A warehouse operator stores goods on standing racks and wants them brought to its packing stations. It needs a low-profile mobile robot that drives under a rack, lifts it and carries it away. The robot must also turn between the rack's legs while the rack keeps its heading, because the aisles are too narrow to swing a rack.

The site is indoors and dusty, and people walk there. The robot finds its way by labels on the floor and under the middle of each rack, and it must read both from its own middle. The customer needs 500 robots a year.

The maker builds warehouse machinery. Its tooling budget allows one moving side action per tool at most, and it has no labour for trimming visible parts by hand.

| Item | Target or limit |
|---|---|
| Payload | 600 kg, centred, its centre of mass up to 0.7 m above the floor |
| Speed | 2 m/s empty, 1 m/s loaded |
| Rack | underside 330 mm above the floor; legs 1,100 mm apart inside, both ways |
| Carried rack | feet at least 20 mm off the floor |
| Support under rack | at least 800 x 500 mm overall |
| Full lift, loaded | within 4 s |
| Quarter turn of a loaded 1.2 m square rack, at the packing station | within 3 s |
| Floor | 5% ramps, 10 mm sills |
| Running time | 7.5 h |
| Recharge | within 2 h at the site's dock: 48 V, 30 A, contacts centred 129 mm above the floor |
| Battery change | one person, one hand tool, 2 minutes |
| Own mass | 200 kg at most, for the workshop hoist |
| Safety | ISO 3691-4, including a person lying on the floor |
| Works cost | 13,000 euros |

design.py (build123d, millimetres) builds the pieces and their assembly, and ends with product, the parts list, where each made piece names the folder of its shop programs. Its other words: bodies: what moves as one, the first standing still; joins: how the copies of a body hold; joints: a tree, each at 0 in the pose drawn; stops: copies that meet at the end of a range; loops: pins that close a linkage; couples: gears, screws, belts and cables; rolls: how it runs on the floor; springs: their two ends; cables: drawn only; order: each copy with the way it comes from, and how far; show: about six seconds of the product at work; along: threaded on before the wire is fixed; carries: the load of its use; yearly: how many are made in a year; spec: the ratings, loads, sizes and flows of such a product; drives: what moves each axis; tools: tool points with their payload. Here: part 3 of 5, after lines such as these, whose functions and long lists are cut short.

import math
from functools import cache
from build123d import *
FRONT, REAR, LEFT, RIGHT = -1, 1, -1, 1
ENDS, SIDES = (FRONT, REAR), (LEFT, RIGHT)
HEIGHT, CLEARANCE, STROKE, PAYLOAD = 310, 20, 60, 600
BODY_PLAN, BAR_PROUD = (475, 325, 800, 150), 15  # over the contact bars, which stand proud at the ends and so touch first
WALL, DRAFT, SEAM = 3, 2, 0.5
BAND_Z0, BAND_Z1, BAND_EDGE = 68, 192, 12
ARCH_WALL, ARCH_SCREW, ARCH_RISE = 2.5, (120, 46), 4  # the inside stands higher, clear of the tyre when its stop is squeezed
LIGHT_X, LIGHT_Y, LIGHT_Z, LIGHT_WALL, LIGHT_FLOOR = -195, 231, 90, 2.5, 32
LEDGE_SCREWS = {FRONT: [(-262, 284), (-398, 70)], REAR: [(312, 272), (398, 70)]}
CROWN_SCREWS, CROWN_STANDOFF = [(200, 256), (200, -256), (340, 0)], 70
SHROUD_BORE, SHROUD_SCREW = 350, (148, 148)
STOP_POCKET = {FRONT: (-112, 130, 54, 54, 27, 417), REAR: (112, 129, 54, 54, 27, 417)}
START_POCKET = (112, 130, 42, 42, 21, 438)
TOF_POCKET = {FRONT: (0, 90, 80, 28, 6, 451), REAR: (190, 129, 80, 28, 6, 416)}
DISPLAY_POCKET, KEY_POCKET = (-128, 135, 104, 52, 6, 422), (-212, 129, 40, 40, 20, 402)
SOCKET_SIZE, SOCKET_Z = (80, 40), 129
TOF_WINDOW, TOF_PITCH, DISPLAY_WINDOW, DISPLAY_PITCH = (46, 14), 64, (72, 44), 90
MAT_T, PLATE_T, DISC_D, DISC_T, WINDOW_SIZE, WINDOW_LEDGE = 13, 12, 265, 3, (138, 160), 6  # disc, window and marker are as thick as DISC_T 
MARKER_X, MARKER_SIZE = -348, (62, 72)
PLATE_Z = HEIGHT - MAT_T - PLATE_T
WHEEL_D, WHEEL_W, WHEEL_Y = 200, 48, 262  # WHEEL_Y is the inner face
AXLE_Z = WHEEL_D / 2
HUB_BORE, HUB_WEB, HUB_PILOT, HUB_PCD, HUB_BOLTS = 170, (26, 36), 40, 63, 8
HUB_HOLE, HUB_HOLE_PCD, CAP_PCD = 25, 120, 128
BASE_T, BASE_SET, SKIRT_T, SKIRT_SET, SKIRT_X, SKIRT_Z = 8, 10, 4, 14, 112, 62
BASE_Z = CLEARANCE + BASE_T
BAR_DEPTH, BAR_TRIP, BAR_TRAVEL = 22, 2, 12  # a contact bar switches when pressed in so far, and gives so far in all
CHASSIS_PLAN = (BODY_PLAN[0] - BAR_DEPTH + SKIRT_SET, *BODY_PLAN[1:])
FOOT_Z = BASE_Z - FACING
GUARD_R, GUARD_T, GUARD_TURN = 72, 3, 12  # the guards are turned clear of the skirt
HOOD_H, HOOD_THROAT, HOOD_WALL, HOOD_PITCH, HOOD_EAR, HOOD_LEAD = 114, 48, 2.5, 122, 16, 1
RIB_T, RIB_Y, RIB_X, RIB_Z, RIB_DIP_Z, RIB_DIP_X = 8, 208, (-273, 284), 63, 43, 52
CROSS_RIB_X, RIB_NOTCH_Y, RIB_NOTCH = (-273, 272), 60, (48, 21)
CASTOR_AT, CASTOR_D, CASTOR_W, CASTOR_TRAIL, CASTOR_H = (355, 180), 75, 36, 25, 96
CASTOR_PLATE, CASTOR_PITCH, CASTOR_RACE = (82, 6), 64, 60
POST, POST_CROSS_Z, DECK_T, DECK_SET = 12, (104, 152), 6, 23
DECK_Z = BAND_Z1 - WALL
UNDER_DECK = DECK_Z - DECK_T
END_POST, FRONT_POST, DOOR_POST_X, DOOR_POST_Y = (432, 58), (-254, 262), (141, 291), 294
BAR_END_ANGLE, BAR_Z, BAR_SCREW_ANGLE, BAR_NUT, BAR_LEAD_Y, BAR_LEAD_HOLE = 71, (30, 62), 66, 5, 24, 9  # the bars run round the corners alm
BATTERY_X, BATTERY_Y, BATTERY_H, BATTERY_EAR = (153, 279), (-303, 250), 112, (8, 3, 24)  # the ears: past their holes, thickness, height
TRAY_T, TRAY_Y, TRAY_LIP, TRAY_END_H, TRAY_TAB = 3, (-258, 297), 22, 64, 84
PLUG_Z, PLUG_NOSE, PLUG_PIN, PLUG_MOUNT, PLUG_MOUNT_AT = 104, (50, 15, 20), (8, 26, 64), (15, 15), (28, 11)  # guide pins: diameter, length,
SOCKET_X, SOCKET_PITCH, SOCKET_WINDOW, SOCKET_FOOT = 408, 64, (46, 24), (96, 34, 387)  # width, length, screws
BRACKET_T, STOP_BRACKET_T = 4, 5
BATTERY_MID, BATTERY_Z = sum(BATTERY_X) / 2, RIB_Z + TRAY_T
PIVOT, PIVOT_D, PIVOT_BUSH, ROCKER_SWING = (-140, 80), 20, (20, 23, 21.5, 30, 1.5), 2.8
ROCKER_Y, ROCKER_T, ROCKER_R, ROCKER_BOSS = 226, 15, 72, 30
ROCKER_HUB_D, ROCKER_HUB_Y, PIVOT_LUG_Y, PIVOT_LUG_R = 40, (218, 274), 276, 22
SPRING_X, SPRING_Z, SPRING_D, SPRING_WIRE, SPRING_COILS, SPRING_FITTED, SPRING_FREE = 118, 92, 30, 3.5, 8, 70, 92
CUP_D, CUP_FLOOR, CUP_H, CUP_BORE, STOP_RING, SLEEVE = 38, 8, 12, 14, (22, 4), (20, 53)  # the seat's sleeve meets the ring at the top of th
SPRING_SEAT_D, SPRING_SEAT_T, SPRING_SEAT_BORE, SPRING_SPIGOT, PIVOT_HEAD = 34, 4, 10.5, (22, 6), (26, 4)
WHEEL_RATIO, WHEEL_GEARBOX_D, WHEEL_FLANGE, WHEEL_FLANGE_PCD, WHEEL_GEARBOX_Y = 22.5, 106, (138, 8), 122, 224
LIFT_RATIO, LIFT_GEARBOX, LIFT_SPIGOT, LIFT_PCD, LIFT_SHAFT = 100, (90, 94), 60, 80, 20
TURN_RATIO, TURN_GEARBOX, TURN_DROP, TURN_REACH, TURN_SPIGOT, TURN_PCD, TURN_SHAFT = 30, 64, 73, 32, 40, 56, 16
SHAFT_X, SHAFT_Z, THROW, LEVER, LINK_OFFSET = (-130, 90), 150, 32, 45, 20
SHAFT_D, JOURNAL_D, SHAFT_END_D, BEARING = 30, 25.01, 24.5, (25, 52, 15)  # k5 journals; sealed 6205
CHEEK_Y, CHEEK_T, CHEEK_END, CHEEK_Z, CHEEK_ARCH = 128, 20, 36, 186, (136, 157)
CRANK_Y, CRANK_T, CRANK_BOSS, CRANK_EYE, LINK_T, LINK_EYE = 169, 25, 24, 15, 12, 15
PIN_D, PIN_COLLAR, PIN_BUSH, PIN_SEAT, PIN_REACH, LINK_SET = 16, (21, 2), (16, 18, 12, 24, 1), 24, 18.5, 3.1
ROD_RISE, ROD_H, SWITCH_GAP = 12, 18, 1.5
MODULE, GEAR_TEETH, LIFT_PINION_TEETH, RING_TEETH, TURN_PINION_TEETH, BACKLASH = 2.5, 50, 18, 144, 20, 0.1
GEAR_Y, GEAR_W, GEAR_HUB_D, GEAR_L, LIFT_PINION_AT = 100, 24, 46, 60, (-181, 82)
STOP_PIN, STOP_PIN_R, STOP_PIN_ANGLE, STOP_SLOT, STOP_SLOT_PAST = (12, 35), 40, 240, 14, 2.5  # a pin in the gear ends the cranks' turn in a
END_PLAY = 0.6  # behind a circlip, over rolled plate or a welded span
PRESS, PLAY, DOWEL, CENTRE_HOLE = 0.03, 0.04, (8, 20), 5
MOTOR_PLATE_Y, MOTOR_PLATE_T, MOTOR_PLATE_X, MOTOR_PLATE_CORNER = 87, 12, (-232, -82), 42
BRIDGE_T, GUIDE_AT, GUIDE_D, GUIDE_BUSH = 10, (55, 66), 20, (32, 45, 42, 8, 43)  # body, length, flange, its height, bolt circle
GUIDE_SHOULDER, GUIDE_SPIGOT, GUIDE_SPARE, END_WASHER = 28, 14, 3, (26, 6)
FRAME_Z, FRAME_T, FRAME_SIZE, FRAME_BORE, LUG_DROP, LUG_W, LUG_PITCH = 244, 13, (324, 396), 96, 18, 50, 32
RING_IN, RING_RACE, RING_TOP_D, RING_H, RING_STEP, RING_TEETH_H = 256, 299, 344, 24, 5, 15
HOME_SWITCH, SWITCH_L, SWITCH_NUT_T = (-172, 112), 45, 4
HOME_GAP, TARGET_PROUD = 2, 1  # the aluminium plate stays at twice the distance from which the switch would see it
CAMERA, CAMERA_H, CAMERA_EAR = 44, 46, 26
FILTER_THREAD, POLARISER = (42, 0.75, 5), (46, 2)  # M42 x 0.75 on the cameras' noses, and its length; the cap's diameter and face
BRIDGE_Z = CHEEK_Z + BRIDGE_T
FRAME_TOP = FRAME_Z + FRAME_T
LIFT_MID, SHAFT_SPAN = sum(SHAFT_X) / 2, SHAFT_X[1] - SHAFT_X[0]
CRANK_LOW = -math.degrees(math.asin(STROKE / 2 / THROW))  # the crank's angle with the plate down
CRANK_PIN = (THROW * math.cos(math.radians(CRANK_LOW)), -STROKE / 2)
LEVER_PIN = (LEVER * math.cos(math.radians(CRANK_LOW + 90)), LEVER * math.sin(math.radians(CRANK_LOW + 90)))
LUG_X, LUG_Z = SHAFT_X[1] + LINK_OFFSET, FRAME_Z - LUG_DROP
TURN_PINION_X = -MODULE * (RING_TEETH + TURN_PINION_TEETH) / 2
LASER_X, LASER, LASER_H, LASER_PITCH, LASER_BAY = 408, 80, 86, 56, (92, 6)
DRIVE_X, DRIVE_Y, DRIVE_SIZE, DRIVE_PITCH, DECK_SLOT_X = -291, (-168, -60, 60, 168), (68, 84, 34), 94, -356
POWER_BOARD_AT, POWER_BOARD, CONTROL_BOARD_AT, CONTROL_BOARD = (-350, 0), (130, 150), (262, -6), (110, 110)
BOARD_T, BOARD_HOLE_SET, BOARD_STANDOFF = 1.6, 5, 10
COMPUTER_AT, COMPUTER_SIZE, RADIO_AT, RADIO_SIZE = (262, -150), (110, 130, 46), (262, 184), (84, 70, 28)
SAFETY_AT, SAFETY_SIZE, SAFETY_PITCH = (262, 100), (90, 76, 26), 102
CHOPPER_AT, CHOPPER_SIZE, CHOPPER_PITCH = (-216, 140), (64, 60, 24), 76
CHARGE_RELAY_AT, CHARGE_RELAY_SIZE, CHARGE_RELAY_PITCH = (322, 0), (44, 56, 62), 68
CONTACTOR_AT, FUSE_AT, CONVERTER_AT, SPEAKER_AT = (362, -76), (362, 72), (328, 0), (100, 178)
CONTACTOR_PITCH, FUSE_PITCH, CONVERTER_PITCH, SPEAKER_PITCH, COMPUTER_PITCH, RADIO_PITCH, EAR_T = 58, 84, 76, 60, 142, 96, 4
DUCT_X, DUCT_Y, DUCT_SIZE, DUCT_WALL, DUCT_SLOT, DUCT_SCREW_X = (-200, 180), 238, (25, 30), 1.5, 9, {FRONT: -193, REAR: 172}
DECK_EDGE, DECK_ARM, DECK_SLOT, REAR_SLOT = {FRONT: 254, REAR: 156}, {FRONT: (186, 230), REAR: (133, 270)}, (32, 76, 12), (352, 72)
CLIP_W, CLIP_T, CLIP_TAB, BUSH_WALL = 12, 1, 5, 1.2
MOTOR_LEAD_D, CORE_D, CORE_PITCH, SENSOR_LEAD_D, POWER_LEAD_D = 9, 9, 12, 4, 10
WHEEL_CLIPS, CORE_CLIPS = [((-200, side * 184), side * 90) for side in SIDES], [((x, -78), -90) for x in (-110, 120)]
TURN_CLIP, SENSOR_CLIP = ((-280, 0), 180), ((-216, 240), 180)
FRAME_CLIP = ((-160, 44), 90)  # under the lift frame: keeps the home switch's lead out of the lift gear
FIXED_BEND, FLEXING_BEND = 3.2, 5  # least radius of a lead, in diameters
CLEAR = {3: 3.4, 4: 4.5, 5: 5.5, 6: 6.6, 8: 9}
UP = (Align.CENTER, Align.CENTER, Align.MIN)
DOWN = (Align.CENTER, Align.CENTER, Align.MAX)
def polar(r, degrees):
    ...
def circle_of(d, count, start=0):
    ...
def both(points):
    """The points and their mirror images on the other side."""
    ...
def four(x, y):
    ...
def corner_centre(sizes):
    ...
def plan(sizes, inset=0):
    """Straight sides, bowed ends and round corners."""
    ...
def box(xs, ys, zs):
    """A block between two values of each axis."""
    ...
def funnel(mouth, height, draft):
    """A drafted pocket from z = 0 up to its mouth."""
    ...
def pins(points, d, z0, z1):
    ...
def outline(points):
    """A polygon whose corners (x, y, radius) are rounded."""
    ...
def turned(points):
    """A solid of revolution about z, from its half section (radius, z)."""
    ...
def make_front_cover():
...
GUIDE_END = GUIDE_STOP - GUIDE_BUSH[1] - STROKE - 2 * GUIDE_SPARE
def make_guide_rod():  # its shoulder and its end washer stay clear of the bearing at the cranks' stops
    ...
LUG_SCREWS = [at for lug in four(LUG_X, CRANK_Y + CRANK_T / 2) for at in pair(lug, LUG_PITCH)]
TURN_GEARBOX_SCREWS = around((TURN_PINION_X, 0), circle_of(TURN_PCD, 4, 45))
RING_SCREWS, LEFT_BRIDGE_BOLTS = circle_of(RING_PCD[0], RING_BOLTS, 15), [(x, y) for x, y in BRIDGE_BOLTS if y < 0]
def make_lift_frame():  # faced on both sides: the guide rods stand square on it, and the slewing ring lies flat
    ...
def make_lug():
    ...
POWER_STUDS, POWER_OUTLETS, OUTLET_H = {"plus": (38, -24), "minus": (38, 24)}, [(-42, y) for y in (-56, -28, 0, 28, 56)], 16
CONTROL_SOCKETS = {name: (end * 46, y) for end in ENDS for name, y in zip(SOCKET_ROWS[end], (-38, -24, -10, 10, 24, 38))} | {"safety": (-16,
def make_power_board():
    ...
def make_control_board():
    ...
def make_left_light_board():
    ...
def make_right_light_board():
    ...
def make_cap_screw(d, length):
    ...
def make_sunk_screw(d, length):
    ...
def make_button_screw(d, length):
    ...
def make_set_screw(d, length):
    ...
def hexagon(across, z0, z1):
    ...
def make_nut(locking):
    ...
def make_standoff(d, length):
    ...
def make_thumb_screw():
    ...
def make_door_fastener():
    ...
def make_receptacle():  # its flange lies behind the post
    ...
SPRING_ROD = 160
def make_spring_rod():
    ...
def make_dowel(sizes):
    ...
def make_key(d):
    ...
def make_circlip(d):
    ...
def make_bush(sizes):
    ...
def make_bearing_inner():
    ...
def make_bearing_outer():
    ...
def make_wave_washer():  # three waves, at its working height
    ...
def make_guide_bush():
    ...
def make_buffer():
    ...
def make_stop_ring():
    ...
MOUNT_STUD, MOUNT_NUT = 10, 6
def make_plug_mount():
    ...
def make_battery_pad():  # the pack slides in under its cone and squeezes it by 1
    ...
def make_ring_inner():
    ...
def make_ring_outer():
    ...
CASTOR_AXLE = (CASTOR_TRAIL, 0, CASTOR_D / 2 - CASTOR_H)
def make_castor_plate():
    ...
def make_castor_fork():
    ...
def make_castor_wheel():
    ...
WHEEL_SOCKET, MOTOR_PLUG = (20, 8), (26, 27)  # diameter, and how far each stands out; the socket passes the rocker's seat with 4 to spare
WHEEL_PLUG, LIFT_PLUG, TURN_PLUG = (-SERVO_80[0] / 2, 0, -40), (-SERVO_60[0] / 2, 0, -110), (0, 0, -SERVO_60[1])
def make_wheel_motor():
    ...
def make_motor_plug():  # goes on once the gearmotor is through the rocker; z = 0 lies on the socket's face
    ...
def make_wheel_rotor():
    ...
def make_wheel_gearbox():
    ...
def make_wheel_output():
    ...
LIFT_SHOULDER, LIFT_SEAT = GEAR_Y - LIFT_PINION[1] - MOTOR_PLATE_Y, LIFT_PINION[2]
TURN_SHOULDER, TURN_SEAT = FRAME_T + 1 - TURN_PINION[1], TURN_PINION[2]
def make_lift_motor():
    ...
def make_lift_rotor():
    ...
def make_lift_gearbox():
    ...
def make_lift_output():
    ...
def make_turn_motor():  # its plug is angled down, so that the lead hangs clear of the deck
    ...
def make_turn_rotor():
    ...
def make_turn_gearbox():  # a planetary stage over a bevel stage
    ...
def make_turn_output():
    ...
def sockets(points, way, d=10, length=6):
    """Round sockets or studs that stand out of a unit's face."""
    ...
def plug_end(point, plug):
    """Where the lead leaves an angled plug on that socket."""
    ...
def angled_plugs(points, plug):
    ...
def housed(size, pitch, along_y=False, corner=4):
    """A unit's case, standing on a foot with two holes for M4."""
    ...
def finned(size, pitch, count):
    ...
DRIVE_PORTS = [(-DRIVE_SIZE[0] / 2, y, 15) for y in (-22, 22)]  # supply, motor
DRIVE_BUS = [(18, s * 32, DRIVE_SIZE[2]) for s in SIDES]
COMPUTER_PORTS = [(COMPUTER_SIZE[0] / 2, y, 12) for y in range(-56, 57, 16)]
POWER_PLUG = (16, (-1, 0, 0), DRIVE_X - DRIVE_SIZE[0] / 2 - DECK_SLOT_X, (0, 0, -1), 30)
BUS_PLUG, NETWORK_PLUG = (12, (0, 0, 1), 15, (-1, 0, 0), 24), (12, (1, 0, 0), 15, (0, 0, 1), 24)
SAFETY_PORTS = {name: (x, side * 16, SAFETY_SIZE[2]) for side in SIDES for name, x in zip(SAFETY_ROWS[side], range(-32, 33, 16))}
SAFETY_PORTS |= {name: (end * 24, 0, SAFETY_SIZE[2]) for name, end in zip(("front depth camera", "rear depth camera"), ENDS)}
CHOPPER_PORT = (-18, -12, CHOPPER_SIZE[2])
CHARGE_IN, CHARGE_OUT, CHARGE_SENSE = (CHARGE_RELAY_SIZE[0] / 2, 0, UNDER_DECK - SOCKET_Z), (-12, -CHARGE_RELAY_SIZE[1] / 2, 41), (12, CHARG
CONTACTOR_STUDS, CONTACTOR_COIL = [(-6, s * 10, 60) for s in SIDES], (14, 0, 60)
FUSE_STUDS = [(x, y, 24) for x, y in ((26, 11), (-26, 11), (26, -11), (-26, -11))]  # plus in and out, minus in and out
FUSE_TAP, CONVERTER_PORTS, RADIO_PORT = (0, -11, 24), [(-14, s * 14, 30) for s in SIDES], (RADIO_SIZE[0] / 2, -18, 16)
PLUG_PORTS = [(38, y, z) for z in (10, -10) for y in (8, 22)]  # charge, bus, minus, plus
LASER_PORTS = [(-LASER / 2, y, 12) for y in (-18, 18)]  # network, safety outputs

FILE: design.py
CAMERA_PORT, TOF_DEPTH, DISPLAY_DEPTH, SPEAKER_H = (CAMERA / 2, 0, 10), 22, 14, 22
TOF_PORTS, DISPLAY_PORT = [(x, 0, -TOF_DEPTH) for x in (12, -12)], (0, 0, -DISPLAY_DEPTH)  # network, zone outputs


def make_servo_drive():
    with BuildPart() as drive:
        add(finned(DRIVE_SIZE, DRIVE_PITCH, 7))
        add(angled_plugs(DRIVE_PORTS, POWER_PLUG) + angled_plugs(DRIVE_BUS, BUS_PLUG))
    return drive.part


def make_computer():
    with BuildPart() as computer:
        add(finned(COMPUTER_SIZE, COMPUTER_PITCH, 17))
        add(angled_plugs(COMPUTER_PORTS, NETWORK_PLUG))
    return computer.part


def make_safety_controller():
    with BuildPart() as controller:
        add(housed(SAFETY_SIZE, SAFETY_PITCH))
        add(sockets(SAFETY_PORTS.values(), (0, 0, 1)))
    return controller.part


def make_brake_chopper():  # its resistor gives its heat to the base plate
    with BuildPart() as chopper:
        add(housed(CHOPPER_SIZE, CHOPPER_PITCH))
        add(sockets([CHOPPER_PORT], (0, 0, 1), 16))
    return chopper.part


def make_charge_relay():  # hangs under the rear deck, in line with the charging socket
    with BuildPart() as relay:
        add(housed(CHARGE_RELAY_SIZE, CHARGE_RELAY_PITCH, True))
        add(sockets([CHARGE_IN], (1, 0, 0), 14) + sockets([CHARGE_OUT], (0, -1, 0), 14) + sockets([CHARGE_SENSE], (0, 1, 0), 8))
    return relay.part


def make_radio():  # with its two antennas
    with BuildPart() as radio:
        add(housed(RADIO_SIZE, RADIO_PITCH))
        add(sockets([RADIO_PORT], (1, 0, 0), 12))
        for x, y in pair((0, 20), 56):
            add(Pos(x, y, RADIO_SIZE[2]) * turned([(0, 0), (5, 0), (5, 14), (3.5, 38), (2, 40), (0, 40)]))
    return radio.part


def make_contactor():
    with BuildPart() as contactor:
        add(housed((44, 44, CONTACTOR_STUDS[0][2]), CONTACTOR_PITCH, corner=18))
        add(sockets(CONTACTOR_STUDS, (0, 0, 1), 12) + sockets([CONTACTOR_COIL], (0, 0, 1), 8))
    return contactor.part


def make_fuse_block():
    with BuildPart() as block:
        add(housed((72, 44, FUSE_STUDS[0][2]), FUSE_PITCH))
        add(sockets(FUSE_STUDS, (0, 0, 1), 12) + sockets([FUSE_TAP], (0, 0, 1)))
        with Locations((0, FUSE_STUDS[0][1], FUSE_STUDS[0][2])):
            Box(28, 16, 8, align=UP)  # the fuse
    return block.part


def make_converter():
    with BuildPart() as converter:
        add(housed((64, 56, CONVERTER_PORTS[0][2]), CONVERTER_PITCH))
        add(sockets(CONVERTER_PORTS, (0, 0, 1)))
    return converter.part


def make_speaker():  # sounds down through the base plate
    with BuildPart() as speaker:
        add(housed((46, 46, SPEAKER_H), SPEAKER_PITCH, corner=20))
        Cone(17, 7, 7, align=UP, mode=Mode.SUBTRACT)
        add(sockets([(0, 0, SPEAKER_H)], (0, 0, 1), 8))
    return speaker.part


def make_battery():
    width, (y0, y1), (past, t, high), ears = BATTERY_X[1] - BATTERY_X[0], BATTERY_Y, BATTERY_EAR, DOOR_POST_X[1] - DOOR_POST_X[0]
    with BuildPart() as battery:
        with BuildSketch(Plane.XZ.offset(-y0)):
            RectangleRounded(width, BATTERY_H, 4, align=(Align.CENTER, Align.MIN))
        extrude(amount=y0 - y1)
        with BuildSketch(Plane.XZ.offset(-y0)):
            with Locations((0, POST_CROSS_Z[0] - BATTERY_Z)):
                RectangleRounded(ears + 2 * past, high, 4)  # the ears lie on the door posts
                with GridLocations(ears, 0, 2, 1):
                    Circle(CLEAR[6] / 2, mode=Mode.SUBTRACT)
        extrude(amount=-t)
        add(box((-45, 45), (y0, y0 + 26), (52, 100)) - box((-45, 45), (y0, y0 + 7), (74, 86)), mode=Mode.SUBTRACT)  # sunk handle
        with Locations(Plane((0, y1, PLUG_Z - BATTERY_Z), x_dir=(1, 0, 0), z_dir=(0, -1, 0))):
            Box(PLUG_NOSE[0] + 0.4, PLUG_NOSE[2] + 0.4, PLUG_NOSE[1] + 1, align=UP, mode=Mode.SUBTRACT)  # socket
            with GridLocations(PLUG_PIN[2], 0, 2, 1):
                Cylinder(PLUG_PIN[0] / 2 + 0.1, PLUG_PIN[1] + 2, align=UP, mode=Mode.SUBTRACT)
    return battery.part


PLUG_DEPTH = TRAY_Y[1] - TRAY_T - PLUG_MOUNT[1] - BATTERY_Y[1]


def make_battery_plug():  # floats on four rubber mounts; its tapered pins find the pack before the contacts meet
    (width, nose, high), (d, length, pitch) = PLUG_NOSE, PLUG_PIN
    with BuildPart() as plug:
        add(box((-width / 2, width / 2), (-nose, 0), (-high / 2, high / 2)))
        chamfer(plug.edges().group_by(Axis.Y)[0], 3)
        add(box((-38, 38), (0, PLUG_DEPTH), (-20, 20)))
        with Locations(*[Plane((x, 0, 0), z_dir=(0, -1, 0)) for x, _ in pair((0, 0), pitch)]):
            add(turned([(0, 0), (d / 2, 0), (d / 2, nose + 1), (1, length), (0, length)]))
        add(sockets(PLUG_PORTS, (1, 0, 0), 12))
        add([Solid.make_cylinder(2, MOUNT_STUD + 2, Plane((x, PLUG_DEPTH, z), z_dir=(0, -1, 0))) for x, z in PLUG_MOUNTS], mode=Mode.SUBTRACT)
    return plug.part


SOCKET_L = 48


def make_charging_socket():
    with BuildPart() as socket:
        with BuildSketch():
            RectangleRounded(*SOCKET_SIZE, 6)
        extrude(amount=SOCKET_L)
        with BuildSketch(mode=Mode.PRIVATE) as mouth:
            RectangleRounded(SOCKET_SIZE[0] - 6, SOCKET_SIZE[1] - 6, 8)
        add(Pos(0, 0, SOCKET_L - 36) * funnel(mouth.sketch, 36, 10), mode=Mode.SUBTRACT)
        with Locations((0, 0, SOCKET_L - 36)):
            with GridLocations(18, 0, 3, 1):
                Cylinder(3, 16, align=UP)  # plus, pilot, minus
        add(sockets([(0, 0, 0)], (0, 0, -1), 18, 10))
        add(pins(pair((0, 0), SOCKET_PITCH), 4, 0, 10), mode=Mode.SUBTRACT)
    return socket.part


LASER_BASE = 34


def make_laser_base():
    with BuildPart() as base:
        with BuildSketch():
            RectangleRounded(LASER, LASER, 6)
        extrude(amount=LASER_BASE)
        add(sockets(LASER_PORTS, (-1, 0, 0)))
        add(pins(four(LASER_PITCH / 2, LASER_PITCH / 2), 4, 0, 10), mode=Mode.SUBTRACT)
    return base.part


def make_laser_hood():
    with BuildPart() as hood:
        Cone(LASER / 2 - 3, LASER / 2 - 10, LASER_H - LASER_BASE, align=UP)
        fillet(hood.edges().group_by(Axis.Z)[-1], 4)
    return hood.part


def make_code_camera():  # lens in a ring light
    with BuildPart() as camera:
        with BuildSketch():
            RectangleRounded(CAMERA, CAMERA, 8)
        extrude(amount=CAMERA_H - 14)
        with BuildSketch():
            SlotCenterToCenter(math.dist(*CAMERA_SCREWS[1]), 11, rotation=45)
            with Locations(*CAMERA_SCREWS[1]):
                Circle(CLEAR[4] / 2, mode=Mode.SUBTRACT)
        extrude(amount=EAR_T)
        add(turned([(0, 0), (FILTER_THREAD[0] / 2, 0), (FILTER_THREAD[0] / 2, CAMERA_H), (13, CAMERA_H), (11, CAMERA_H - 6), (8, CAMERA_H - 6), (8, CAMERA_H - 2), (0, CAMERA_H - 1)]))
        add(sockets([CAMERA_PORT], (1, 0, 0)))
    return camera.part


def make_polariser():  # its ring over the light is crossed with its middle over the lens: what the window or a glossy label mirrors is shut out
    (d, _, length), (outside, t) = FILTER_THREAD, POLARISER
    return turned([(0, 0), (d / 2, 0), (d / 2, -length), (outside / 2, -length), (outside / 2, t - 1), (outside / 2 - 1, t), (0, t)])


def behind_panel(size, depth, window, corner, pitch, ports):
    """A unit that is screwed behind a fascia; its glass fills the window."""
    with BuildPart(mode=Mode.PRIVATE) as unit:
        Box(*size, depth, align=DOWN)
        with BuildSketch():
            RectangleRounded(window[0] - 1, window[1] - 1, corner)
        extrude(amount=WALL)
        add(sockets(ports, (0, 0, -1)))
        add(pins(pair((0, 0), pitch), 3, -8, 0), mode=Mode.SUBTRACT)
    return unit.part


def make_depth_camera():
    return behind_panel((76, 22), TOF_DEPTH, TOF_WINDOW, 4, TOF_PITCH, TOF_PORTS)


def make_display():
    return behind_panel((100, 50), DISPLAY_DEPTH, DISPLAY_WINDOW, 2, DISPLAY_PITCH, [DISPLAY_PORT])

def make_proximity_switch():  # M8 x 1, the sensing face at z = 0
    return turned([(0, 0), (3.6, 0), (4, -0.4), (4, 5 - SWITCH_L), (3, -SWITCH_L), (0, -SWITCH_L)])


def make_switch_nut():
    with BuildPart() as nut:
        add(hexagon(13, -SWITCH_NUT_T, 0))
        Hole(4)
    return nut.part


STOP_RISE, STOP_TRAVEL, STOP_NECK, STOP_DEPTH = 39, 5, 13, 47


def make_stop_body():
    return turned([(0, -STOP_NECK), (11, -STOP_NECK), (11, 0), (14.75, 0), (14.75, 10), (13.75, 11), (9.17, 11), (9.17, 5), (0, 5)])


def make_stop_head():
    with BuildPart() as head:
        with BuildSketch(Plane.XZ):
            add(outline([(0, 5 + STOP_TRAVEL, 0), (9.02, 5 + STOP_TRAVEL, 0), (9.02, 20, 0), (15, 20, 1.5), (15, STOP_RISE, 9.5), (0, STOP_RISE, 0)]))
        revolve(axis=Axis.Z)
    return head.part


def make_button_nut():
    with BuildPart() as nut:
        Cylinder(14.5, 6, align=DOWN)
        with PolarLocations(14.5, 12):
            Cylinder(1.45, 6, align=DOWN, mode=Mode.SUBTRACT)
        Hole(11)
    return nut.part


def make_stop_contacts():
    with BuildPart() as contacts:
        Box(29.5, 29.5, 6, align=DOWN)
        with GridLocations(10, 0, 2, 1):
            Box(9.7, 38, STOP_DEPTH - STOP_NECK, align=DOWN)
    return contacts.part


START_DEPTH = 32


def make_start_button():
    return turned([(0, -START_DEPTH), (9, -START_DEPTH), (9, -16), (11, -16), (11, 0), (14, 0), (14, 4), (12, 6), (9.5, 6), (9.5, 8), (0, 8.5)])


def make_main_switch():
    with BuildPart() as switch:
        add(turned([(0, -STOP_NECK), (11, -STOP_NECK), (11, 0), (15, 0), (15, 7.5), (13.5, 9), (9.5, 9), (9.5, 10), (0, 10)]))
        with Locations((0, 0, 10)):
            Box(2, 8, 16, align=DOWN, mode=Mode.SUBTRACT)
    return switch.part


def make_duct():  # bridges the decks beside the shroud; the leads are pressed in between its lips
    (width, high), (x0, x1) = DUCT_SIZE, DUCT_X
    with BuildPart() as duct:
        with BuildSketch(Plane.YZ.offset(x0)):
            with Locations((0, high / 2)):
                RectangleRounded(width, high, 2)
                Rectangle(width - 2 * DUCT_WALL, high - 2 * DUCT_WALL, mode=Mode.SUBTRACT)
                Rectangle(DUCT_SLOT, high, align=(Align.CENTER, Align.MIN), mode=Mode.SUBTRACT)
        extrude(amount=x1 - x0)
        add(pins([(x, 0) for x in DUCT_SCREW_X.values()], CLEAR[4], 0, DUCT_WALL), mode=Mode.SUBTRACT)
    return duct.part


@cache
def make_clip(d, pitch=0):
    """A P-clip for one cable along y, or for two so far apart; its tab lies toward +x."""
    r = d / 2 + CLIP_T
    with BuildPart(mode=Mode.PRIVATE) as clip:
        with BuildSketch(Plane.XZ):
            Rectangle(r + 2 * CLIP_TAB, 2 * CLIP_T, align=(Align.MIN, Align.MIN))
            with Locations((-pitch / 2, r)):
                for size, mode in ((2 * r, Mode.ADD), (d, Mode.SUBTRACT)):
                    if pitch:
                        SlotCenterToCenter(pitch, size, mode=mode)
                    else:
                        Circle(size / 2, mode=mode)
        extrude(amount=CLIP_W / 2, both=True)
        add(pins([(r + CLIP_TAB, 0)], CLEAR[4], 0, 2 * CLIP_T), mode=Mode.SUBTRACT)
    return clip.part


def make_slot_bush():
    width, length, corner = DECK_SLOT
    with BuildPart() as bush:
        for grow, z0, z1, mode in ((0, -DECK_T, 0, Mode.ADD), (2, 0, BUSH_WALL, Mode.ADD), (-BUSH_WALL, -DECK_T, BUSH_WALL, Mode.SUBTRACT)):
            with BuildSketch(Plane.XY.offset(z0)):
                RectangleRounded(width + 2 * grow, length + 2 * grow, corner + grow)
            extrude(amount=z1 - z0, mode=mode)
    return bush.part


def make_lead_bush():
    r, R = SENSOR_LEAD_D / 2 + 0.25, BAR_LEAD_HOLE / 2 + 0.2  # its rubber is squeezed in the hole
    return turned([(r, -SKIRT_T), (R - 0.5, -SKIRT_T), (R, 0.5 - SKIRT_T), (R, 0), (R + 2, 0), (R + 2, BUSH_WALL), (r, BUSH_WALL)])


def make_contact_bar():  # screwed from behind, into the nuts of its rail
    x, y = corner_centre(CHASSIS_PLAN)
    u, v = around((x, y), [polar(200, BAR_END_ANGLE)])[0]
    with BuildPart() as bar:
        extrude(Pos(0, 0, BAR_Z[0]) * plan(CHASSIS_PLAN, SKIRT_SET - BAR_DEPTH), amount=BAR_Z[1] - BAR_Z[0])
        fillet(bar.edges().filter_by(Axis.Z, reverse=True), 9)
        extrude(plan(CHASSIS_PLAN, SKIRT_SET), amount=HEIGHT, mode=Mode.SUBTRACT)
        with BuildSketch():
            Polygon((x, -y), (u, -v), (500, -v), (500, v), (u, v), (x, y), align=None)
        extrude(amount=HEIGHT, mode=Mode.INTERSECT)
        add([Solid.make_cylinder(2, BAR_NUT + 1, Plane(Vector(*at, BAR_MID) - Vector(out), z_dir=out)) for at, out in BAR_SCREWS], mode=Mode.SUBTRACT)
    return bar.part


# ---------------------------------------------------------------- places

def at(point, axis=(0, 0, 1), x_dir=None):
    return Plane(point, x_dir=x_dir or ((0, 1, 0) if abs(axis[0]) > 0.9 else (1, 0, 0)), z_dir=axis).location


def above(points, z):
    return [Pos(x, y, z) for x, y in points]


def below(points, z):
    return [at((x, y, z), (0, 0, -1)) for x, y in points]


def outward(x, y, z, side):
    """z points out of that side and y up."""
    return at((x, side * y, z), (0, side, 0), (-side, 0, 0))


def inward(x, y, z, side):
    return at((x, side * y, z), (0, -side, 0), (side, 0, 0))


def upright(x, y, z, side, t, turn=0):
    """A plate of thickness t that stands along the robot, from y outward."""
    return Pos(x, y + t if side == RIGHT else -y, z) * Rot(90, 0, 0) * Rot(0, 0, turn)


def at_end(end, x, y, z):
    return end_plane(end, x, y, z).location


def clip_place(point, direction, z, up):
    return at((*point, z), (0, 0, up), (*polar(1, direction), 0))


def pinion_turn(direction, wheel_turn, wheel_teeth, teeth):
    """How a pinion must stand to mesh with a wheel, from whose centre it lies in that direction."""
    return direction + 180 - (0.5 - (direction - wheel_turn) * wheel_teeth / 360 % 1) * 360 / teeth


CORNERS = [(x, side) for x in SHAFT_X for side in SIDES]  # front left, front right, rear left, rear right
CASTORS = [(end * CASTOR_AT[0], side * CASTOR_AT[1]) for end in ENDS for side in SIDES]
ROCKER_FACE = ROCKER_Y + ROCKER_T
LINK_Y, ROD_Y = CRANK_Y + CRANK_T + LINK_SET, CRANK_Y - LINK_SET
LINK_LEAN = math.degrees(math.atan2(LUG_Z - SHAFT_Z - CRANK_PIN[1], LINK_OFFSET - CRANK_PIN[0]))
SHAFTS = [Pos(x, 0, SHAFT_Z) * Rot(90, 0, 0) * Rot(0, 0, CRANK_LOW) for x in SHAFT_X]
LIFT_PINS = [outward(x + CRANK_PIN[0], CRANK_Y + CRANK_T, SHAFT_Z + CRANK_PIN[1], side) for x, side in CORNERS]
ROD_PINS = [inward(x + LEVER_PIN[0], CRANK_Y, SHAFT_Z + LEVER_PIN[1], side) for x, side in CORNERS]
LUG_PINS = [outward(x + LINK_OFFSET, CRANK_Y + CRANK_T, LUG_Z, side) for x, side in CORNERS]
PINS = LIFT_PINS + ROD_PINS + LUG_PINS
LIFT_PINION_TURN = pinion_turn(math.degrees(math.atan2(LIFT_PINION_AT[1] - SHAFT_Z, LIFT_PINION_AT[0] - SHAFT_X[0])), CRANK_LOW, GEAR_TEETH, LIFT_PINION_TEETH)
LIFT_DRIVE = at((LIFT_PINION_AT[0], MOTOR_PLATE_Y, LIFT_PINION_AT[1]), (0, 1, 0))
LIFT_OUTPUT, LIFT_MOTOR = LIFT_DRIVE * Rot(0, 0, -LIFT_PINION_TURN), LIFT_DRIVE * Pos(0, 0, -LIFT_GEARBOX[1])
TURN_DRIVE = Pos(TURN_PINION_X, 0, FRAME_Z)
TURN_OUTPUT, TURN_MOTOR = TURN_DRIVE * Rot(0, 0, pinion_turn(180, 0, RING_TEETH, TURN_PINION_TEETH)), TURN_DRIVE * at((0, -TURN_REACH, -TURN_DROP), (0, 1, 0))
WHEEL_DRIVES = [outward(0, ROCKER_FACE, AXLE_Z, side) for side in SIDES]
WHEEL_MOTORS = [at((0, side * WHEEL_GEARBOX_Y, AXLE_Z), (0, side, 0)) for side in SIDES]
MOTOR_PLUGS = [motor * at(WHEEL_PLUG, (-1, 0, 0)) * Pos(0, 0, WHEEL_SOCKET[1]) for motor in WHEEL_MOTORS]
WHEELS = [outward(0, WHEEL_Y, AXLE_Z, side) for side in SIDES]
WASHERS = [*below(GUIDES, FRAME_Z + GUIDE_END), *above(GUIDES, FRAME_TOP), LIFT_OUTPUT * Pos(0, 0, LIFT_SHOULDER + LIFT_SEAT), TURN_OUTPUT * Pos(0, 0, TURN_SHOULDER + TURN_SEAT)]
CAMERAS = [Pos(0, 0, BRIDGE_Z), at((0, 0, CHEEK_Z), (0, 0, -1))]
SWITCHES = [outward(LIFT_MID + x, CRANK_Y - PIN_REACH - SWITCH_GAP, FOOT_Z + z, LEFT) for x, z in CHEEK_SWITCHES] + [Pos(*HOME_SWITCH, PLATE_Z - TARGET_PROUD - HOME_GAP)]
SWITCH_NUTS = [outward(LIFT_MID + x, CHEEK_Y, FOOT_Z + z, LEFT) for x, z in CHEEK_SWITCHES] + [Pos(*HOME_SWITCH, FRAME_TOP + SWITCH_NUT_T)]
STOPS = [at_end(end, STOP_POCKET[end][5], *STOP_POCKET[end][:2]) for end in ENDS]
STOP_BRACKETS = [at((*heel, UNDER_DECK), (0, 0, -1), (end, 0, 0)) for end, heel in STOP_BRACKET_AT]
START = at_end(FRONT, START_POCKET[5], *START_POCKET[:2])
DEPTH_CAMERAS = [at_end(end, TOF_POCKET[end][5] - WALL, *TOF_POCKET[end][:2]) for end in ENDS]
DISPLAY = at_end(REAR, DISPLAY_POCKET[5] - WALL, *DISPLAY_POCKET[:2])
MAIN_SWITCH, CHARGE_RELAY = at_end(REAR, KEY_POCKET[5], *KEY_POCKET[:2]), at((*CHARGE_RELAY_AT, UNDER_DECK), (0, 0, -1))
SOCKET, PLUG = at_end(REAR, SOCKET_X, 0, SOCKET_Z), Pos(BATTERY_MID, BATTERY_Y[1], PLUG_Z)
TURNS = {FRONT: Rot(0, 0, 180), REAR: Rot(0, 0, 0)}
LASERS = [TURNS[end] * Pos(LASER_X, 0, DECK_Z) for end in ENDS]
ARCHES = [outward(0, BODY_PLAN[1], 0, side) for side in SIDES]
LIGHT_BOARD_Z, LIGHT_POSTS = BAND_Z0 + LIGHT_WALL, light_screws(LEFT) + light_screws(RIGHT)
POWER_BOARD_Z, CONTROL_BOARD_Z = BASE_Z + BOARD_STANDOFF, DECK_Z + BOARD_STANDOFF
SPRING_TOP = SPRING_Z + SPRING_FITTED


def on(places, points, z):
    """Places for fasteners at the points of each placed piece."""
    return [place * Pos(x, y, z) for place in places for x, y in points]


if __name__ == "__main__":
    def each(places, piece):
        return [place * piece for place in places]

    assembly = Compound(children=[
        Pos(0, 0, CLEARANCE) * make_base_plate(),  # Base plate-1
        *each([upright(0, RIB_Y, 0, s, RIB_T) for s in SIDES], make_long_rib()),  # Long rib
        *each([at((x, 0, BASE_Z), (1, 0, 0)) for x in CROSS_RIB_X], make_cross_rib()),  # Cross rib
        *each([upright(PIVOT[0], PIVOT_LUG_Y, PIVOT[1], s, RIB_T) for s in SIDES], make_pivot_lug()),  # Pivot lug
        *each(above(CASTORS[2:], BASE_Z), make_castor_seat_tube()),  # Castor seat tube
        *each(above(CASTORS[2:], CASTOR_H), make_castor_seat_plate()),  # Castor seat plate
        *each(TURNS.values(), make_skirt()),  # Skirt
        Pos(BATTERY_MID, 0, RIB_Z) * make_battery_tray(),  # Battery tray-1
        *each([Pos(x, y, BASE_Z) * Rot(0, 0, 180 * (y > 0) + math.copysign(GUARD_TURN, y)) for x, y in CASTORS[:2]], make_castor_guard()),  # Castor guard
        Pos(0, 0, BASE_Z) * make_camera_hood(),  # Camera hood-1
        *each(above(HOOD_SCREWS, BASE_Z + HOOD_WALL), make_button_screw(4, 10)),  # Hood screw
        *each(TURNS.values(), make_contact_bar()),  # Contact bar
        *each([turn * at(Vector(*p, BAR_MID) - Vector(out) * BAR_SCREW_SEAT, tuple(-Vector(out))) for turn in TURNS.values() for p, out in BAR_SCREWS], make_button_screw(4, 8)),  # Bar screw
        *each(above(CASTORS, CASTOR_H), make_castor_plate()),  # Castor plate
        *each(above(CASTORS, CASTOR_H), make_castor_fork()),  # Castor fork
        *each([place * Pos(CASTOR_AXLE) for place in above(CASTORS, CASTOR_H)], make_castor_wheel()),  # Castor wheel
        *each(below([p for c in CASTORS for p in around(c, CASTOR_BOLTS)], CASTOR_H - CASTOR_PLATE[1]), make_cap_screw(8, 16)),  # Castor screw
        *each(above(BUFFERS, BASE_Z), make_buffer()),  # Buffer

        *each([upright(0, ROCKER_Y, 0, s, ROCKER_T) for s in SIDES], make_rocker()),  # Rocker
        *each([outward(PIVOT[0], ROCKER_HUB_Y[0], PIVOT[1], s) for s in SIDES], make_rocker_hub()),  # Rocker hub
        *each([Pos(x, y, CASTOR_H) * Rot(0, 0, 180 * (y < 0)) for x, y in CASTORS[:2]], make_castor_pad()),  # Castor pad
        *each(above(SPRINGS, SPRING_Z - CUP_FLOOR), make_spring_cup()),  # Spring cup
        *each(above(SPRINGS, SPRING_Z), make_stop_ring()),  # Stop ring
        *each([face(PIVOT[0], y, PIVOT[1], s) for face, y in zip((inward, outward), ROCKER_HUB_Y) for s in SIDES], make_bush(PIVOT_BUSH)),  # Pivot bush
        *each([inward(PIVOT[0], PIVOT_LUG_Y + RIB_T, PIVOT[1], s) for s in SIDES], make_pivot_pin()),  # Pivot pin
        *each([inward(PIVOT[0], RIB_Y - END_PLAY - 0.05, PIVOT[1], s) for s in SIDES], make_circlip(PIVOT_D)),  # Pivot circlip
        *each(above(SPRINGS, CLEARANCE + SPRING_ROD), make_spring_rod()),  # Spring rod
        *each(above(SPRINGS, BASE_Z), make_nut(False)),  # Rod nut
        *each(above(SPRINGS, SPRING_Z), make_spring()),  # Spring
        *each(above(SPRINGS, SPRING_TOP), make_spring_seat()),  # Spring seat
        *each(above(SPRINGS, SPRING_TOP + SPRING_SEAT_T), make_nut(True)),  # Preload nut
        *each(WHEEL_DRIVES, make_wheel_gearbox()),  # Wheel gearbox
        *each(WHEEL_DRIVES, make_wheel_output()),  # Wheel gearbox output
        *each(WHEEL_MOTORS, make_wheel_motor()),  # Wheel motor
        *each(WHEEL_MOTORS, make_wheel_rotor()),  # Wheel motor rotor
        *each(MOTOR_PLUGS, make_motor_plug()),  # Motor plug
        *each(on(WHEEL_DRIVES, circle_of(WHEEL_FLANGE_PCD, 6), WHEEL_FLANGE[1]), make_cap_screw(6, 20)),  # Wheel gearbox screw
        *each(WHEELS, make_wheel_hub()),  # Wheel hub
        *each(WHEELS, make_tyre()),  # Tyre
        *each(on(WHEELS, circle_of(HUB_PCD, HUB_BOLTS), HUB_WEB[1]), make_cap_screw(8, 20)),  # Wheel screw
        *each(on(WHEELS, [(0, 0)], WHEEL_W), make_hub_cap()),  # Hub cap
        *each(on(WHEELS, circle_of(CAP_PCD, 3), HUB_WEB[1] + CAP_WALL), make_button_screw(4, 10)),  # Hub cap screw

        *each([outward(LIFT_MID, CHEEK_Y, FOOT_Z, s) for s in SIDES], make_cheek()),  # Cheek
        *each(above(CHEEK_DOWELS, CLEARANCE), make_dowel(DOWEL)),  # Cheek dowel
        *each(below(CHEEK_FEET, CLEARANCE), make_sunk_screw(8, 25)),  # Cheek screw
        *each([outward(x, BEARING_Y[s], SHAFT_Z, s) for x, s in CORNERS], make_bearing_outer()),  # Bearing outer ring
        *each([outward(x, BEARING_Y[s], SHAFT_Z, s) for x, s in CORNERS], make_bearing_inner()),  # Bearing inner ring
        *each([outward(x, BEARING_Y[LEFT] + BEARING[2], SHAFT_Z, LEFT) for x in SHAFT_X], make_wave_washer()),  # Wave washer
        *each(SHAFTS, make_crankshaft()),  # Crankshaft
        LIFT_OUTPUT * key_place(LIFT_SHAFT, LIFT_SHOULDER + (LIFT_SEAT - 0.5) / 2) * make_key(LIFT_SHAFT),  # Key 6-1
        SHAFTS[0] * key_place(SHAFT_D, -GEAR_MID) * make_key(SHAFT_D),  # Key 8-1
        TURN_OUTPUT * key_place(TURN_SHAFT, TURN_SHOULDER + (TURN_SEAT - 0.5) / 2) * make_key(TURN_SHAFT),  # Key 5-1
        SHAFTS[0] * Pos(0, 0, -GEAR_Y - GEAR_W) * make_lift_gear(),  # Lift gear-1
        SHAFTS[0] * Pos(*STOP_PIN_AT, -GEAR_Y - GEAR_W) * make_dowel(STOP_PIN),  # Stop pin-1
        *each([outward(SHAFT_X[0], y + 0.05, SHAFT_Z, RIGHT) for y in GEAR_GROOVES], make_circlip(SHAFT_D)),  # Gear circlip
        *each([upright(x, CRANK_Y, SHAFT_Z, s, CRANK_T, CRANK_LOW) for x, s in CORNERS], make_crank()),  # Crank
        *each([shaft * at((-SHAFT_FLAT - 10, 0, -s * (CRANK_Y + CRANK_T / 2)), (-1, 0, 0)) for shaft in SHAFTS for s in SIDES], make_set_screw(6, 10)),  # Crank set screw
        *each(PINS, make_crank_pin()),  # Crank pin
        *each([pin * at((0, 0, LINK_SET), (0, 0, -1)) for pin in PINS], make_bush(PIN_BUSH)),  # Pin bush
        *each(on(PINS, [(0, 0)], PIN_GROOVE + 0.05), make_circlip(PIN_D)),  # Pin circlip
        *each([upright(x + CRANK_PIN[0], LINK_Y, SHAFT_Z + CRANK_PIN[1], s, LINK_T, LINK_LEAN) for x, s in CORNERS], make_link()),  # Link
        *each([upright(SHAFT_X[0] + LEVER_PIN[0], ROD_Y - LINK_T, SHAFT_Z + LEVER_PIN[1], s, LINK_T) for s in SIDES], make_coupling_rod()),  # Coupling rod
        upright(0, MOTOR_PLATE_Y, 0, RIGHT, MOTOR_PLATE_T) * make_motor_plate(),  # Motor plate-1
        *each(below(MOTOR_FEET, CLEARANCE), make_sunk_screw(6, 20)),  # Motor plate screw
        LIFT_DRIVE * make_lift_gearbox(),  # Lift gearbox-1
        LIFT_OUTPUT * make_lift_output(),  # Lift gearbox output-1
        LIFT_MOTOR * make_lift_motor(),  # Lift motor-1
        LIFT_MOTOR * make_lift_rotor(),  # Lift motor rotor-1
        *each(on([LIFT_DRIVE], circle_of(LIFT_PCD, 4), MOTOR_PLATE_T), make_sunk_screw(6, 20)),  # Lift gearbox screw
        LIFT_OUTPUT * Pos(0, 0, LIFT_SHOULDER) * make_lift_pinion(),  # Lift pinion-1
        Pos(0, 0, CHEEK_Z) * make_bridge(),  # Bridge-1
        *each(above(BRIDGE_BOLTS, BRIDGE_Z), make_cap_screw(6, 20)),  # Bridge screw
        *each(above(GUIDES, BRIDGE_Z), make_guide_bush()),  # Guide bearing
        *each(above(GUIDE_SCREWS, BRIDGE_Z + GUIDE_BUSH[3]), make_cap_screw(5, 16)),  # Guide screw
        *each(CAMERAS, make_code_camera()),  # Code camera
        *each(on(CAMERAS, [(0, 0)], CAMERA_H), make_polariser()),  # Polariser
        *each(on(CAMERAS, CAMERA_SCREWS[1], EAR_T), make_cap_screw(4, 12)),  # Camera screw
        *each(SWITCHES, make_proximity_switch()),  # Proximity switch
        *each(SWITCH_NUTS, make_switch_nut()),  # Switch nut

        Pos(0, 0, FRAME_Z) * make_lift_frame(),  # Lift frame-1
        *each([upright(x + LINK_OFFSET, CRANK_Y, LUG_Z, s, CRANK_T) for x, s in CORNERS], make_lug()),  # Lug
        *each(above(LUG_SCREWS, FRAME_TOP), make_cap_screw(8, 25)),  # Lug screw
        *each(above(GUIDES, FRAME_Z), make_guide_rod()),  # Guide rod
        *each(WASHERS, make_end_washer()),  # End washer
        *each(on(WASHERS, [(0, 0)], END_WASHER[1]), make_sunk_screw(6, 16)),  # End screw
        TURN_DRIVE * make_turn_gearbox(),  # Turn gearbox-1
        TURN_OUTPUT * make_turn_output(),  # Turn gearbox output-1
        TURN_MOTOR * make_turn_motor(),  # Turn motor-1
        TURN_MOTOR * make_turn_rotor(),  # Turn motor rotor-1
        *each(above(TURN_GEARBOX_SCREWS, FRAME_TOP), make_sunk_screw(5, 20)),  # Turn gearbox screw
        TURN_OUTPUT * Pos(0, 0, TURN_SHOULDER) * make_turn_pinion(),  # Turn pinion-1
        Pos(0, 0, FRAME_TOP) * make_ring_inner(),  # Slewing ring inner-1
        Pos(0, 0, FRAME_TOP) * make_ring_outer(),  # Slewing ring outer-1
        *each(above(RING_SCREWS, FRAME_TOP + RING_H - 9), make_cap_screw(8, 25)),  # Ring screw
        Location() * make_shroud(),  # Shroud-1
        *each(above(four(*SHROUD_SCREW), FRAME_TOP + WALL), make_button_screw(4, 10)),  # Shroud screw
        Pos(0, 0, PLATE_Z) * make_top_plate(),  # Top plate-1
        *each(above(plate_bolts(), PLATE_Z + PLATE_T), make_sunk_screw(8, 25)),  # Plate screw
        Pos(*HOME_SWITCH, PLATE_Z - TARGET_PROUD + 10) * make_set_screw(8, 10),  # Home target-1
        Pos(0, 0, HEIGHT - MAT_T) * make_mat(),  # Mat-1
        Pos(0, 0, HEIGHT - MAT_T) * make_centre_disc(),  # Centre disc-1
        *each(above(DISC_SCREWS, HEIGHT - MAT_T + DISC_T), make_sunk_screw(3, 10)),  # Disc screw
        Pos(0, 0, HEIGHT - MAT_T) * make_window(),  # Window-1
        Pos(MARKER_X, 0, HEIGHT - MAT_T) * make_marker_plate(),  # Marker plate-1

        *each([Pos(*p, BASE_Z) * Rot(0, 0, 90 * (p in DOOR_POSTS)) for end in ENDS for p in POSTS[end] if p not in LEFT_DOOR_POSTS], make_post()),  # Post
        *each([Pos(*p, BASE_Z) * Rot(0, 0, 90) for p in LEFT_DOOR_POSTS], make_door_post()),  # Door post
        *each([inward(x, DOOR_POST_Y - POST / 2, z, LEFT) for x in DOOR_POST_X for z in POST_CROSS_Z], make_receptacle()),  # Receptacle
        *each(below(POSTS[FRONT] + POSTS[REAR], CLEARANCE), make_sunk_screw(5, 20)),  # Post screw
        Pos(0, 0, UNDER_DECK) * make_front_deck(),  # Front deck-1
        Pos(0, 0, UNDER_DECK) * make_rear_deck(),  # Rear deck-1
        *each(above(POSTS[FRONT] + POSTS[REAR], DECK_Z), make_sunk_screw(5, 16)),  # Deck screw
        *each(above(both([(0, DUCT_Y)]), DECK_Z), make_duct()),  # Cable duct
        *each(above(DUCT_SCREWS[FRONT] + DUCT_SCREWS[REAR], DECK_Z + DUCT_WALL), make_button_screw(4, 8)),  # Duct screw
        *each(STOP_BRACKETS, make_stop_bracket()),  # Stop bracket
        *each(on(STOP_BRACKETS, STOP_BRACKET_HOLES, STOP_BRACKET_T), make_cap_screw(4, 10)),  # Stop bracket screw
        *each(below(DECK_SLOTS[FRONT] + DECK_SLOTS[REAR], UNDER_DECK), make_slot_bush()),  # Slot bush
        *each([turn * at((BAR_BACK - SKIRT_T - SEAM, BAR_LEAD_Y, BAR_MID), (-1, 0, 0)) for turn in TURNS.values()], make_lead_bush()),  # Lead bush
        *each([clip_place(*clip, BASE_Z, 1) for clip in WHEEL_CLIPS] + [clip_place(*TURN_CLIP, UNDER_DECK, -1)], make_clip(MOTOR_LEAD_D)),  # Motor lead clip
        *each([clip_place(*clip, BASE_Z, 1) for clip in CORE_CLIPS], make_clip(CORE_D, CORE_PITCH)),  # Core clip
        *each([clip_place(*SENSOR_CLIP, UNDER_DECK, -1), clip_place(*FRAME_CLIP, FRAME_Z, -1)], make_clip(SENSOR_LEAD_D)),  # Sensor lead clip

        *each(above(BASE_CLIP_SCREWS, BASE_Z + 2 * CLIP_T) + below(DECK_CLIP_SCREWS, UNDER_DECK - 2 * CLIP_T) + below(FRAME_CLIP_SCREWS, FRAME_Z - 2 * CLIP_T), make_button_screw(4, 8)),  # Clip screw
        Pos(BATTERY_MID, 0, BATTERY_Z) * make_battery(),  # Battery-1
        PLUG * make_battery_plug(),  # Battery plug-1
        *each(on([outward(BATTERY_MID, TRAY_Y[1], PLUG_Z, RIGHT)], PLUG_MOUNTS, -TRAY_T - PLUG_MOUNT[1]), make_plug_mount()),  # Plug mount
        *each(on([outward(BATTERY_MID, TRAY_Y[1], PLUG_Z, RIGHT)], PLUG_MOUNTS, 0), make_cap_screw(4, 8)),  # Plug screw
        *each(below([BATTERY_PAD_AT], UNDER_DECK), make_battery_pad()),  # Battery pad
        *each([outward(x, -BATTERY_Y[0], POST_CROSS_Z[0], LEFT) for x in DOOR_POST_X], make_thumb_screw()),  # Thumb screw
        Pos(SOCKET_X, 0, BASE_Z) * make_socket_bracket(),  # Socket bracket-1
        *each(above(SOCKET_FEET, BASE_Z + BRACKET_T), make_cap_screw(5, 10)),  # Bracket screw
        SOCKET * make_charging_socket(),  # Charging socket-1
        *each(on([at((SOCKET_X - BRACKET_T, 0, SOCKET_Z), (-1, 0, 0))], pair((0, 0), SOCKET_PITCH), 0), make_cap_screw(4, 10)),  # Socket screw
        Pos(*CONTACTOR_AT, BASE_Z) * make_contactor(),  # Contactor-1
        Pos(*FUSE_AT, BASE_Z) * make_fuse_block(),  # Fuse block-1
        Pos(*CONVERTER_AT, BASE_Z) * make_converter(),  # Converter-1
        Pos(*SPEAKER_AT, BASE_Z) * make_speaker(),  # Speaker-1
        Pos(*CHOPPER_AT, BASE_Z) * make_brake_chopper(),  # Brake chopper-1
        *each(above(BASE_UNIT_SCREWS, BASE_Z + EAR_T), make_cap_screw(4, 10)),  # Base unit screw
        *each(above(POWER_BOARD_SCREWS, BASE_Z) + above(CONTROL_BOARD_SCREWS, DECK_Z), make_standoff(3, BOARD_STANDOFF)),  # Board standoff
        Pos(*POWER_BOARD_AT, POWER_BOARD_Z) * make_power_board(),  # Power board-1
        Pos(*CONTROL_BOARD_AT, CONTROL_BOARD_Z) * make_control_board(),  # Control board-1
        *each(above(POWER_BOARD_SCREWS, POWER_BOARD_Z + BOARD_T) + above(CONTROL_BOARD_SCREWS, CONTROL_BOARD_Z + BOARD_T), make_button_screw(3, 8)),  # Board screw
        *each(above([(DRIVE_X, y) for y in DRIVE_Y], DECK_Z), make_servo_drive()),  # Servo drive
        *each(above(DRIVE_SCREWS, DECK_Z + EAR_T), make_cap_screw(4, 10)),  # Drive screw
        Pos(*COMPUTER_AT, DECK_Z) * make_computer(),  # Computer-1
        Pos(*RADIO_AT, DECK_Z) * make_radio(),  # Radio-1
        Pos(*SAFETY_AT, DECK_Z) * make_safety_controller(),  # Safety controller-1
        *each(above(REAR_UNIT_SCREWS, DECK_Z + EAR_T), make_cap_screw(4, 10)),  # Rear unit screw
        CHARGE_RELAY * make_charge_relay(),  # Charge relay-1
        *each(below(CHARGE_RELAY_SCREWS, UNDER_DECK - EAR_T), make_cap_screw(4, 10)),  # Relay screw
        *each(LASERS, make_laser_base()),  # Laser scanner
        *each(on(LASERS, [(0, 0)], LASER_BASE), make_laser_hood()),  # Laser hood
        *each(below(laser_screws(FRONT) + laser_screws(REAR), UNDER_DECK), make_cap_screw(4, 12)),  # Laser screw
        *each(above(LIGHT_POSTS, BASE_Z), make_standoff(3, BAND_Z0 - BASE_Z)),  # Light standoff
        Location() * make_left_diffuser(),  # Left diffuser-1
        Location() * make_right_diffuser(),  # Right diffuser-1
        Pos(0, 0, LIGHT_BOARD_Z) * make_left_light_board(),  # Left light board-1
        Pos(0, 0, LIGHT_BOARD_Z) * make_right_light_board(),  # Right light board-1
        *each(above(LIGHT_POSTS, LIGHT_BOARD_Z + BOARD_T), make_button_screw(3, 8)),  # Light screw

        Location() * make_front_fascia(),  # Front fascia-1
        Location() * make_rear_fascia(),  # Rear fascia-1
        *each([at_end(end, END_POST[0] + POST / 2 + WALL, y, z) for end in ENDS for y, z in fascia_screws()], make_button_screw(4, 12)),  # Fascia screw
        *each(STOPS, make_stop_body()),  # Stop button body
        *each(STOPS, make_stop_head()),  # Stop button head
        *each(on(STOPS, [(0, 0)], -WALL), make_button_nut()),  # Stop button nut
        *each(on(STOPS, [(0, 0)], -STOP_NECK), make_stop_contacts()),  # Stop button contacts
        START * make_start_button(),  # Start button-1
        START * Pos(0, 0, -WALL) * make_button_nut(),  # Start button nut-1
        MAIN_SWITCH * make_main_switch(),  # Main switch-1
        MAIN_SWITCH * Pos(0, 0, -WALL) * make_button_nut(),  # Main switch nut-1
        MAIN_SWITCH * Pos(0, 0, -STOP_NECK) * make_stop_contacts(),  # Main switch contacts-1
        *each(DEPTH_CAMERAS, make_depth_camera()),  # Depth camera
        DISPLAY * make_display(),  # Display-1
        *each(on(DEPTH_CAMERAS, pair((0, 0), TOF_PITCH), WALL) + on([DISPLAY], pair((0, 0), DISPLAY_PITCH), WALL), make_button_screw(3, 8)),  # Panel screw
        Location() * make_front_cover(),  # Front cover-1
        Location() * make_rear_cover(),  # Rear cover-1
        *each(above(both(LEDGE_SCREWS[FRONT] + LEDGE_SCREWS[REAR]), BAND_Z1), make_button_screw(4, 10)),  # Ledge screw
        Location() * make_left_door(),  # Left door-1
        Location() * make_right_door(),  # Right door-1
        *each([outward(x, DOOR_POST_Y + POST / 2 + WALL, POST_CROSS_Z[1], RIGHT) for x in DOOR_POST_X], make_button_screw(4, 12)),  # Door screw
        *each([outward(x, DOOR_POST_Y + POST / 2 + WALL, POST_CROSS_Z[1], LEFT) for x in DOOR_POST_X], make_door_fastener()),  # Door fastener
        *each(ARCHES, make_wheel_arch()),  # Wheel arch
        *each(on(ARCHES, pair((0, ARCH_SCREW[1]), 2 * ARCH_SCREW[0]), ARCH_WALL - SKIRT_SET), make_button_screw(4, 8)),  # Arch screw
        *each(above(crown_screws(FRONT) + crown_screws(REAR), DECK_Z), make_standoff(4, CROWN_STANDOFF)),  # Cover standoff
        Location() * make_front_upper_cover(),  # Front upper cover-1
        Location() * make_rear_upper_cover(),  # Rear upper cover-1
        *each(above(crown_screws(FRONT) + crown_screws(REAR), DECK_Z + CROWN_STANDOFF + WALL), make_button_screw(4, 10)),  # Upper cover screw
    ])


# ---------------------------------------------------------------- cables

def port(place, point, way, out=6, body="chassis"):
    """Where a lead leaves the socket of a placed unit, its direction, and the body that carries it."""
    plane = Plane(place)
    direction = plane.from_local_coords(way) - plane.origin
    return plane.from_local_coords(point) + direction * out, direction, body


def plugged(place, point, plug, body="chassis"):
    """The same, behind an angled plug."""
    return port(place, tuple(plug_end(point, plug)), plug[3], 0, body)


def cable(d, finish, start, end, way, carried=0, flexing=()):
    """Straight runs with round bends. In the way, "z230" runs to that height, "x40,z90" runs slanted,
    and a bare letter stands for the end's value. The first so many bends ride on the start's body; those that flex are wider."""
    corners, through = [start[0]], [[start[2], list(start[0]), list(start[1])]]
    for run in way.split():
        corner = dict(zip("xyz", corners[-1]))
        corner |= {move[0]: float(move[1:] or list(end[0])["xyz".index(move[0])]) for move in run.split(",")}
        corners.append(Vector(*corner.values()))
    for k, (a, b, c) in enumerate(zip(corners, corners[1:], corners[2:])):
        u, v, r = (b - a).normalized(), (c - b).normalized(), (FLEXING_BEND if k in flexing else FIXED_BEND) * d
        half = math.radians(u.get_angle(v)) / 2
        bend = ((b - u * r * math.tan(half), u), (b + (v - u).normalized() * r * (1 / math.cos(half) - 1), (u + v).normalized()), (b + v * r * math.tan(half), v))
        through += [[start[2] if k < carried else "chassis", list(point), list(heading)] for point, heading in bend]
    return {"d": d, "finish": finish, "through": through + [[end[2], list(end[0]), list(-end[1])]]}


TOP, BACKWARD, FORWARD, BEHIND = (0, 0, 1), (1, 0, 0), (-1, 0, 0), (0, 0, -1)
PACK_CHARGE, PACK_BUS, PACK_MINUS, PACK_PLUS = [port(PLUG, p, BACKWARD) for p in PLUG_PORTS]
FUSE = Pos(*FUSE_AT, BASE_Z)
PLUS_IN, PLUS_OUT, MINUS_IN, MINUS_OUT = [port(FUSE, p, TOP) for p in FUSE_STUDS]
CONTACTOR_OUT, CONTACTOR_IN, COIL = [port(Pos(*CONTACTOR_AT, BASE_Z), p, TOP) for p in (*CONTACTOR_STUDS, CONTACTOR_COIL)]
CONVERTER_OUT, CONVERTER_IN = [port(Pos(*CONVERTER_AT, BASE_Z), p, TOP) for p in CONVERTER_PORTS]
STUD = {name: port(Pos(*POWER_BOARD_AT, POWER_BOARD_Z + BOARD_T), p, TOP) for name, p in POWER_STUDS.items()}
OUTLETS = [port(Pos(*POWER_BOARD_AT, POWER_BOARD_Z + BOARD_T), p, TOP, OUTLET_H) for p in POWER_OUTLETS]
CONTROL = {name: port(Pos(*CONTROL_BOARD_AT, CONTROL_BOARD_Z + BOARD_T), p, TOP, 8) for name, p in CONTROL_SOCKETS.items()}
SAFETY = {name: port(Pos(*SAFETY_AT, DECK_Z), p, TOP) for name, p in SAFETY_PORTS.items()}
DRIVE_IN, DRIVE_OUT = [[plugged(Pos(DRIVE_X, y, DECK_Z), p, POWER_PLUG) for y in DRIVE_Y] for p in DRIVE_PORTS]
BUS_OUT, BUS_IN = [[plugged(Pos(DRIVE_X, y, DECK_Z), p, BUS_PLUG) for y in DRIVE_Y] for p in DRIVE_BUS]
NET = [plugged(Pos(*COMPUTER_AT, DECK_Z), p, NETWORK_PLUG) for p in COMPUTER_PORTS]
RELAY_IN, RELAY_OUT, RELAY_SENSE = port(CHARGE_RELAY, CHARGE_IN, BACKWARD), port(CHARGE_RELAY, CHARGE_OUT, (0, -1, 0)), port(CHARGE_RELAY, CHARGE_SENSE, (0, 1, 0))
